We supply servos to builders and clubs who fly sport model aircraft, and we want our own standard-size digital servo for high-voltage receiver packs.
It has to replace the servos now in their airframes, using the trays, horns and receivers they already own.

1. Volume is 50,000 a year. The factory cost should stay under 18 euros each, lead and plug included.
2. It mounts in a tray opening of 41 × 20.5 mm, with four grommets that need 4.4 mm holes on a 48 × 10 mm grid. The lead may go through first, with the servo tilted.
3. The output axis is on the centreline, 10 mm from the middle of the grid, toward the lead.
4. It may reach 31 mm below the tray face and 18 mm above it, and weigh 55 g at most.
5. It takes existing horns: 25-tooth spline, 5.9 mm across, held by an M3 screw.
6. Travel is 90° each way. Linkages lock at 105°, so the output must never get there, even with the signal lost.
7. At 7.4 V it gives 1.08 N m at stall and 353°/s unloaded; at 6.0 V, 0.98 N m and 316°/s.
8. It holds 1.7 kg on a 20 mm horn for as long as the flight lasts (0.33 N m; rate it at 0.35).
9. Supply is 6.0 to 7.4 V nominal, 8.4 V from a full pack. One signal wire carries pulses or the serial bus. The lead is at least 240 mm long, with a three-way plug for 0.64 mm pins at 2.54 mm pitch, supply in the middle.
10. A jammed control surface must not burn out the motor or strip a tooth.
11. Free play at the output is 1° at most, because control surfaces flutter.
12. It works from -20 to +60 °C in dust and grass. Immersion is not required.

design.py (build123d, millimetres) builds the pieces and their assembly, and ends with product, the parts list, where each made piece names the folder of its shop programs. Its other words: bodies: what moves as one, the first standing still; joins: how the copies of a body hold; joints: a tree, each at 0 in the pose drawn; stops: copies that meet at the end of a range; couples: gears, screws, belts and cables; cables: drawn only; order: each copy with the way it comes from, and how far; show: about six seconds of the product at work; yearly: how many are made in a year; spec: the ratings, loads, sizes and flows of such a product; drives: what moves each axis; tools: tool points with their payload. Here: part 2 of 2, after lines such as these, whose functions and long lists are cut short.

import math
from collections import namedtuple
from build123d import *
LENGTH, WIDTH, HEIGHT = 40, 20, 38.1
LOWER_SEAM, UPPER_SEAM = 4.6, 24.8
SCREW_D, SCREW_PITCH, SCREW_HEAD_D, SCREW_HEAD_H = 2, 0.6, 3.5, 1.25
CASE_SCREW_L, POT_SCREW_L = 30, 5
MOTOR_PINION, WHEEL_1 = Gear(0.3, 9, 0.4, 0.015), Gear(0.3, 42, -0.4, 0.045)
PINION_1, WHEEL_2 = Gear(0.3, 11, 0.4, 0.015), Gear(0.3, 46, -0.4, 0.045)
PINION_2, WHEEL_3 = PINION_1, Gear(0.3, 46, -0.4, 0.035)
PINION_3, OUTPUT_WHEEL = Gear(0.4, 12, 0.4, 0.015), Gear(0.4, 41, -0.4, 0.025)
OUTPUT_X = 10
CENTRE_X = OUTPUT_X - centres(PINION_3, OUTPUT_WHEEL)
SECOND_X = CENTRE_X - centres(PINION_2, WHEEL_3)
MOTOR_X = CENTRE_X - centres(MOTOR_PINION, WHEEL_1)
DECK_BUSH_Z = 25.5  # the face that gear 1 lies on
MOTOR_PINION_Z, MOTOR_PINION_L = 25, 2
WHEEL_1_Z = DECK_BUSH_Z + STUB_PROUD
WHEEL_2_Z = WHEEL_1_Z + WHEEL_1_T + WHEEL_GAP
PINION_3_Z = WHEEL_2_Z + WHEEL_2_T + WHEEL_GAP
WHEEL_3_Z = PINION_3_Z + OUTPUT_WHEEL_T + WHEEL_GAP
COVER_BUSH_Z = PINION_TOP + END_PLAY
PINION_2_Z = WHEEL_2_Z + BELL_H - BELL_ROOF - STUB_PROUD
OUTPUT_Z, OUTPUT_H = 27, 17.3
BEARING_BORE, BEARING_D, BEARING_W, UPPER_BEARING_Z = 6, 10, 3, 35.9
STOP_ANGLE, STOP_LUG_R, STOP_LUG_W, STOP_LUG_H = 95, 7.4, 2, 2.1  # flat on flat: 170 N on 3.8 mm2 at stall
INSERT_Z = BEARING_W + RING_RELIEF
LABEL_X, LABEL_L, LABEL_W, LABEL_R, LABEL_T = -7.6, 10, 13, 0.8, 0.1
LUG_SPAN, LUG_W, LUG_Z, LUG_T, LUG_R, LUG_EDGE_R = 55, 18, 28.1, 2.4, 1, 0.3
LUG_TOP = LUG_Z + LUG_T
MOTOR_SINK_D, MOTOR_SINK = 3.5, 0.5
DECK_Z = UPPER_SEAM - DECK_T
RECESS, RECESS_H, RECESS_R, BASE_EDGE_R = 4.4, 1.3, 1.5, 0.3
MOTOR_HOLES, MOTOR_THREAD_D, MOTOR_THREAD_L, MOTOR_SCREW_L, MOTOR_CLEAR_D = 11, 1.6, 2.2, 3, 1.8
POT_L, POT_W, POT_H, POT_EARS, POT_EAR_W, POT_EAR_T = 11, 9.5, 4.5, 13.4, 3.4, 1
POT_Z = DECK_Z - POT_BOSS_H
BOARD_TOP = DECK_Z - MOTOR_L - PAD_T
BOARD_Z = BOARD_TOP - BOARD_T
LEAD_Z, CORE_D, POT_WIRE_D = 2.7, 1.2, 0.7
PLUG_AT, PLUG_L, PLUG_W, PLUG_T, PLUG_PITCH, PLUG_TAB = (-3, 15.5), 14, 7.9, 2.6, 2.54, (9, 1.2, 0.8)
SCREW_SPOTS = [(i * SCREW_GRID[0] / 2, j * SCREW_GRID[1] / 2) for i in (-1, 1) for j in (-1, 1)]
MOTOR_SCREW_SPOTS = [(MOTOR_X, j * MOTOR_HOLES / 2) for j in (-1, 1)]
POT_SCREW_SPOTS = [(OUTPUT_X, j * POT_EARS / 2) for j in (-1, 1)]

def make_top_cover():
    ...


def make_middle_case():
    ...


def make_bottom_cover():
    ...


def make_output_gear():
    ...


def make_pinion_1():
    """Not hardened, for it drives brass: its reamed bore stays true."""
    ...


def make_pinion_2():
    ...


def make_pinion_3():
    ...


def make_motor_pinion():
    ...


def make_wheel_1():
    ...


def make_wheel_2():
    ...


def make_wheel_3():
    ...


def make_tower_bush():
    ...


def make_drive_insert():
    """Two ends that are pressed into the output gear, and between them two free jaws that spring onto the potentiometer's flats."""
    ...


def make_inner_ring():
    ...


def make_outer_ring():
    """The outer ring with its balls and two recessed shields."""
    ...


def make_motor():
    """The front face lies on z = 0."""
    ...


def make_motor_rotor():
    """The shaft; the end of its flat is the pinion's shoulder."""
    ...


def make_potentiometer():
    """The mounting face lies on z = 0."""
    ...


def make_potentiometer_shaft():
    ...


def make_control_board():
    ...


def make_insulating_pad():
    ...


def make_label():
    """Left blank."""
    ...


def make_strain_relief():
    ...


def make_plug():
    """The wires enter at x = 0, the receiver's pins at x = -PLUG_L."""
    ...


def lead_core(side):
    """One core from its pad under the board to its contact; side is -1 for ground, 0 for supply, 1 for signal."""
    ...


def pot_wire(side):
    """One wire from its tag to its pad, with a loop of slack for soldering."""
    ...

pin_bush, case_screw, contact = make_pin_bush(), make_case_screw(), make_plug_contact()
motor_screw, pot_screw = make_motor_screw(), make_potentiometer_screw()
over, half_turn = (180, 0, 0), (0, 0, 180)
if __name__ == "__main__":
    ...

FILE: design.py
    assembly = Compound(children=[
        Location((0, 0, 0)) * make_middle_case(),  # Middle case-1
        Location((0, 0, 0)) * make_top_cover(),  # Top cover-1
        Location((0, 0, 0)) * make_bottom_cover(),  # Bottom cover-1
        *[Location((x, y, RECESS_H), over) * case_screw for x, y in SCREW_SPOTS],  # Case screw
        Location((LABEL_X, 0, HEIGHT - LABEL_T)) * make_label(),  # Label-1
        Location((CENTRE_X, 0, DECK_BUSH_Z)) * pin_bush,  # Pin bush-1
        Location((CENTRE_X, 0, COVER_BUSH_Z), over) * pin_bush,  # Pin bush-2
        Location((SECOND_X, 0, COVER_BUSH_Z), over) * pin_bush,  # Pin bush-3
        Location((SECOND_X, 0, PINION_2_Z)) * make_tower_bush(),  # Tower bush-1
        Location((MOTOR_X, 0, DECK_Z)) * make_motor(),  # Motor-1
        Location((MOTOR_X, 0, DECK_Z), half_turn) * make_motor_rotor(),  # Motor rotor-1
        Location((MOTOR_X, 0, MOTOR_PINION_Z), half_turn) * make_motor_pinion(),  # Motor pinion-1
        *[Location((x, y, UPPER_SEAM - MOTOR_SINK)) * motor_screw for x, y in MOTOR_SCREW_SPOTS],  # Motor screw
        Location((CENTRE_X, 0, DECK_BUSH_Z)) * make_pinion_1(),  # Pinion 1-1
        Location((CENTRE_X, 0, WHEEL_1_Z)) * make_wheel_1(),  # Wheel 1-1
        Location((SECOND_X, 0, PINION_2_Z), half_turn) * make_pinion_2(),  # Pinion 2-1
        Location((SECOND_X, 0, WHEEL_2_Z), half_turn) * make_wheel_2(),  # Wheel 2-1
        Location((CENTRE_X, 0, PINION_3_Z)) * make_pinion_3(),  # Pinion 3-1
        Location((CENTRE_X, 0, WHEEL_3_Z)) * make_wheel_3(),  # Wheel 3-1
        Location((OUTPUT_X, 0, OUTPUT_Z)) * make_output_gear(),  # Output gear-1
        Location((OUTPUT_X, 0, OUTPUT_Z + INSERT_Z)) * make_drive_insert(),  # Drive insert-1
        Location((OUTPUT_X, 0, OUTPUT_Z)) * make_inner_ring(),  # Lower bearing inner-1
        Location((OUTPUT_X, 0, OUTPUT_Z)) * make_outer_ring(),  # Lower bearing outer-1
        Location((OUTPUT_X, 0, UPPER_BEARING_Z)) * make_inner_ring(),  # Upper bearing inner-1
        Location((OUTPUT_X, 0, UPPER_BEARING_Z)) * make_outer_ring(),  # Upper bearing outer-1
        Location((OUTPUT_X, 0, POT_Z)) * make_potentiometer(),  # Potentiometer-1
        Location((OUTPUT_X, 0, POT_Z)) * make_potentiometer_shaft(),  # Potentiometer shaft-1
        *[Location((x, y, POT_Z - POT_EAR_T), over) * pot_screw for x, y in POT_SCREW_SPOTS],  # Potentiometer screw
        Location((MOTOR_X, 0, BOARD_TOP)) * make_insulating_pad(),  # Insulating pad-1
        Location((0, 0, BOARD_Z)) * make_control_board(),  # Control board-1
        Location((LENGTH / 2, 0, LEAD_Z)) * make_strain_relief(),  # Strain relief-1
        Location((*PLUG_AT, 0)) * make_plug(),  # Plug-1
        *[Location((PLUG_AT[0] + 1 - PLUG_L, PLUG_AT[1] + j * PLUG_PITCH, PLUG_T / 2)) * contact for j in (-1, 0, 1)],  # Plug contact
    ])


def made(folder, material, finish):
    return {"folder": folder, "material": material, "finish": finish}


def bought(name, material, finish, grams, **more):
    return {"bought": name, "material": material, "finish": finish, "grams": grams, **more}


def forming_thread(length):
    return [{"male": True, "d": SCREW_D, "pitch": -SCREW_PITCH, "from": [0, 0, 0], "to": [0, 0, -length]}]


def hinge(name, moves, x, **more):
    return {"name": name, "type": "hinge", "on": "case", "moves": moves, "at": [x, 0, LUG_TOP], "axis": [0, 0, 1], **more}


def mesh(follows, drive, pinion_gear, wheel_gear, between):
    return {"follows": follows, "drive": drive, "ratio": -wheel_gear.teeth / pinion_gear.teeth, "between": between}


def from_above(*copies, travel=25):
    return {"put": list(copies), "from": [0, 0, 1], "travel": travel}


def from_below(*copies, travel=35):
    return {"put": list(copies), "from": [0, 0, -1], "travel": travel}


def greased(step, where):
    return {**step, "grease": f"{GREASE}: {where}"}


CASE_RESIN, MATT_FINISH, SMOOTH_FINISH = "PA6-GF30", "#56545b plastic", "#3f4047 plastic"
TEMPERED_STEEL, CASE_STEEL, OUTPUT_STEEL, BUSH_METAL = "alloy steel 42CrMo4", "case-hardening steel 16MnCr5", "stainless steel 420", "phosphor bronze"
GREASE = "lithium-PAO gear grease with PTFE, NLGI 1, safe on nylon and acetal, -40 to 120 C"  # 0.3 g in all
MOTOR_NAME = "coreless DC motor 17 x 18, shaft 1.5 with flat, 7.4 V 2.0 A stall, 19700 rpm, 6.6 mN m"
POT_NAME = "servo potentiometer 5k linear, 220 degrees, flatted shaft 3"
BEARING_NAME = "ball bearing MR106ZZ 6 x 10 x 3"
PLUG_NAME = "servo plug, 3-way, 2.54 pitch, polarising tab, crimp contacts 3 A"

product = {
    "name": "Standard digital high-voltage servo",
    "yearly": 50000,
    "pieces": {
        "Top cover": made("top_cover", CASE_RESIN, MATT_FINISH),
        "Middle case": made("middle_case", CASE_RESIN, SMOOTH_FINISH),
        "Bottom cover": made("bottom_cover", CASE_RESIN, MATT_FINISH),
        "Output gear": made("output_gear", OUTPUT_STEEL, "stainless steel"),  # 50 HRC: 1410 MPa on the flanks at stall, 800 lasting
        "Wheel 1": made("wheel_1", "brass C360", "brass"),
        "Wheel 2": made("wheel_2", "brass C360", "brass"),
        "Wheel 3": made("wheel_3", CASE_STEEL, "steel"),  # case 58 HRC: 1380 MPa on the flanks at stall, 790 lasting
        "Pinion 1": made("pinion_1", TEMPERED_STEEL, "steel"),  # tempered bar, 30 HRC: 680 MPa on the flanks at stall, 390 lasting
        "Pinion 2": made("pinion_2", CASE_STEEL, "steel"),
        "Pinion 3": made("pinion_3", CASE_STEEL, "steel"),
        "Motor pinion": made("motor_pinion", "brass C360", "brass"),
        "Pin bush": made("pin_bush", BUSH_METAL, "bronze"),  # 110 N at stall over gear 3: 41 MPa in the bore, 19 MPa on the nylon
        "Tower bush": made("tower_bush", BUSH_METAL, "bronze"),
        "Drive insert": made("drive_insert", "acetal (POM)", "white plastic"),
        "Control board": made("control_board", "FR4", "green plastic"),
        "Insulating pad": made("insulating_pad", "PET", "white plastic"),
        "Label": made("label", "PET", "#2c2c30 plastic"),
        "Strain relief": made("strain_relief", "TPU", MATT_FINISH),
        "Case screw": bought("thread-forming pan head screw 2 x 30, cross recess", "steel", "nickel", 0.7, threads=forming_thread(CASE_SCREW_L)),
        "Potentiometer screw": bought("thread-forming pan head screw 2 x 5, cross recess", "steel", "nickel", 0.17, threads=forming_thread(POT_SCREW_L)),
        "Motor screw": {"bought": "ISO7045 M1.6x3"},
        "Motor": bought(MOTOR_NAME, "steel, nickel plated", "nickel", 14.7, threads=[
            {"male": False, "d": MOTOR_THREAD_D, "pitch": 0.35, "from": [0, y, 0], "to": [0, y, -MOTOR_THREAD_L]} for _, y in MOTOR_SCREW_SPOTS]),
        "Motor rotor": bought(MOTOR_NAME, "stainless steel", "steel", 0.3),  # the shaft; the winding's mass is counted with the can
        "Potentiometer": bought(POT_NAME, "PBT", "black plastic", 0.9),
        "Potentiometer shaft": bought(POT_NAME, "PA6-GF30", "black plastic", 0.13),
        "Upper bearing inner": bought(BEARING_NAME, "bearing steel", "steel", 0.22),
        "Upper bearing outer": bought(BEARING_NAME, "bearing steel", "steel", 0.48),
        "Lower bearing inner": bought(BEARING_NAME, "bearing steel", "steel", 0.22),
        "Lower bearing outer": bought(BEARING_NAME, "bearing steel", "steel", 0.48),
        "Plug": bought(PLUG_NAME, "PA6", "black plastic", 0.22),
        "Plug contact": bought(PLUG_NAME, "phosphor bronze", "gold", 0.07),
    },
    "bodies": {
        "case": ["Middle case-1"],
        "output": ["Output gear-1", "Drive insert-1", "Potentiometer shaft-1", "Upper bearing inner-1", "Lower bearing outer-1"],
        "gear 3": ["Pinion 3-1", "Wheel 3-1"],
        "gear 2": ["Pinion 2-1", "Wheel 2-1"],
        "gear 1": ["Pinion 1-1", "Wheel 1-1"],
        "rotor": ["Motor rotor-1", "Motor pinion-1"],
    },
    "joins": [
        ["Pin bush-1", "Middle case-1", "press"], ["Pin bush-2", "Top cover-1", "press"], ["Pin bush-3", "Top cover-1", "press"],
        ["Tower bush-1", "Middle case-1", "press"],
        ["Pinion 1-1", "Wheel 1-1", "press"], ["Pinion 2-1", "Wheel 2-1", "press"], ["Pinion 3-1", "Wheel 3-1", "press"],
        ["Motor pinion-1", "Motor rotor-1", "press"],
        ["Drive insert-1", "Output gear-1", "press"],
        ["Upper bearing outer-1", "Top cover-1", "press"], ["Lower bearing inner-1", "Middle case-1", "press"],
        ["Motor screw-1", "Motor-1", "glue"], ["Motor screw-2", "Motor-1", "glue"],  # thread locker
        ["Control board-1", "Motor-1", "solder"], ["Insulating pad-1", "Motor-1", "glue"], ["Label-1", "Top cover-1", "glue"],
    ],
    "joints": [
        hinge("output", "output", OUTPUT_X, range=[-STOP_ANGLE, STOP_ANGLE]),
        hinge("gear 3", "gear 3", CENTRE_X),
        hinge("gear 2", "gear 2", SECOND_X),
        hinge("gear 1", "gear 1", CENTRE_X),
        hinge("rotor", "rotor", MOTOR_X),
    ],
    "stops": [{"joint": "output", "at": side * STOP_ANGLE, "between": ["Output gear-1", "Top cover-1"]} for side in (-1, 1)],
    "couples": [
        mesh("gear 3", "output", PINION_3, OUTPUT_WHEEL, ["Pinion 3-1", "Output gear-1"]),
        mesh("gear 2", "gear 3", PINION_2, WHEEL_3, ["Pinion 2-1", "Wheel 3-1"]),
        mesh("gear 1", "gear 2", PINION_1, WHEEL_2, ["Pinion 1-1", "Wheel 2-1"]),
        mesh("rotor", "gear 1", MOTOR_PINION, WHEEL_1, ["Motor pinion-1", "Wheel 1-1"]),
    ],
    # Greased, the train passes 73%. The winding gives the lower ratings, 0.98 N m and 316 degrees a second, on 6.0 V at the plug.
    # The controller reads the battery and the bridge's current, and on a higher supply holds the motor to 6.5 V and 1.63 A (10 W at stall):
    # 1.08 N m and 353 degrees a second, on a full pack too. After 2 s of stall it falls back to 0.58 A (1.2 W), the third of stall that lasts.
    # It commands 90 degrees each way at most, short of the stops.
    # Backlash is 0.45 degrees in the teeth, about 0.7 with the play of journals and bearings; the potentiometer reads the output itself.
    # The firmware that does this is left out
    "drives": [{"joint": "output", "by": ["Motor-1", "Motor rotor-1"], "rated": 0.35, "peak": 1.08, "speed": 353, "brake": False}],
    "tools": [{"on": "Output gear-1", "at": [OUTPUT_X, 0, OUTPUT_Z + OUTPUT_H], "payload_kg": 1.7}],  # the lasting pull on a 20 mm horn, put on the spline
    # Rails: battery, 6.0 to 7.4 V (8.4 V full), 3 A peak, from the receiver through the plug and the red and black cores to J1;
    #        logic, 3.3 V, 10 mA, from the regulator U2.
    # Motor: 2.0 A at stall, from the MOSFET bridge Q1 to Q4 (4 A); its two tags are soldered into the board at M1.
    # Overload: the shunts R8 and R9 give U1 the current of each leg, the divider R10, R11 the battery's voltage.
    # Potentiometer: across the logic rail, wiper to the converter of U1, by three wires to RV1.
    # Command: pulses or serial bus on the white core, through a resistor and clamp to U1.
    # It has no brake, fan or stop button; pulling the plug stops it.
    "cables": [
        *[{"d": CORE_D, "finish": f"{colour} plastic", "through": lead_core(side)} for side, colour in ((-1, "black"), (0, "red"), (1, "white"))],
        *[{"d": POT_WIRE_D, "finish": f"{colour} plastic", "through": pot_wire(side)} for side, colour in ((-1, "green"), (0, "yellow"), (1, "red"))],
    ],
    "order": [
        {"put": ["Middle case-1"]},
        from_above("Pin bush-1", "Tower bush-1"),
        {"group": "motor", "steps": [{"put": ["Motor-1", "Motor rotor-1"]}, from_above("Motor pinion-1")]},
        from_below("@motor"),
        from_above("Motor screw-1", "Motor screw-2"),
        from_below("Potentiometer-1", "Potentiometer shaft-1"),
        from_below("Potentiometer screw-1", "Potentiometer screw-2"),
        from_below("Insulating pad-1"),
        # Every joint is soldered from below: first the motor's tags and the potentiometer's wires, then the lead, flat on its pads
        from_below("Control board-1"),
        from_below("Strain relief-1"),
        from_below("Bottom cover-1"),
        {"group": "first gear", "steps": [{"put": ["Wheel 1-1"]}, from_above("Pinion 1-1")]},
        greased(from_above("@first gear"), "bore, both ends and teeth, the bush under it and the motor pinion"),
        {"group": "second gear", "steps": [{"put": ["Wheel 2-1"]}, from_above("Pinion 2-1")]},
        greased(from_above("@second gear"), "journals and teeth, and the tower's bush"),
        from_above("Lower bearing inner-1", "Lower bearing outer-1"),
        # The potentiometer stands at mid-travel and the stop lug points to the lead; the bearing guides the gear before the jaws meet the flats
        {"group": "output gear", "steps": [{"put": ["Output gear-1"]}, from_below("Drive insert-1")]},
        greased(from_above("@output gear"), "teeth, bearing seat and journal"),
        {"group": "third gear", "steps": [{"put": ["Pinion 3-1"]}, from_above("Wheel 3-1")]},
        greased(from_above("@third gear"), "stem, journal and teeth"),
        {"group": "cover", "steps": [{"put": ["Top cover-1"]}, from_below("Pin bush-2", "Pin bush-3"), from_below("Upper bearing inner-1", "Upper bearing outer-1")]},
        greased(from_above("@cover"), "both bushes"),
        from_below("Case screw-1", "Case screw-2", "Case screw-3", "Case screw-4"),
        from_above("Label-1"),
        from_above("Plug-1", "Plug contact-1", "Plug contact-2", "Plug contact-3"),  # comes crimped on the lead, with the strain relief
    ],
    "show": [
        {"move": {"output": 60}, "seconds": 1}, {"move": {"output": -60}, "seconds": 1.2}, {"move": {"output": 0}, "seconds": 0.8},
        {"move": {"output": 90}, "seconds": 0.8}, {"move": {"output": -90}, "seconds": 1.4}, {"move": {"output": 0}, "seconds": 0.8},
    ],
    "spec": {"grams": 47, "size": [LUG_SPAN, None, OUTPUT_Z + OUTPUT_H], "volts": 7.4, "watts": 10,
             "mates": [["Output gear-1", "M3"]], "loads": [{"joint": "output", "newton_metres": 1.08}]},
}
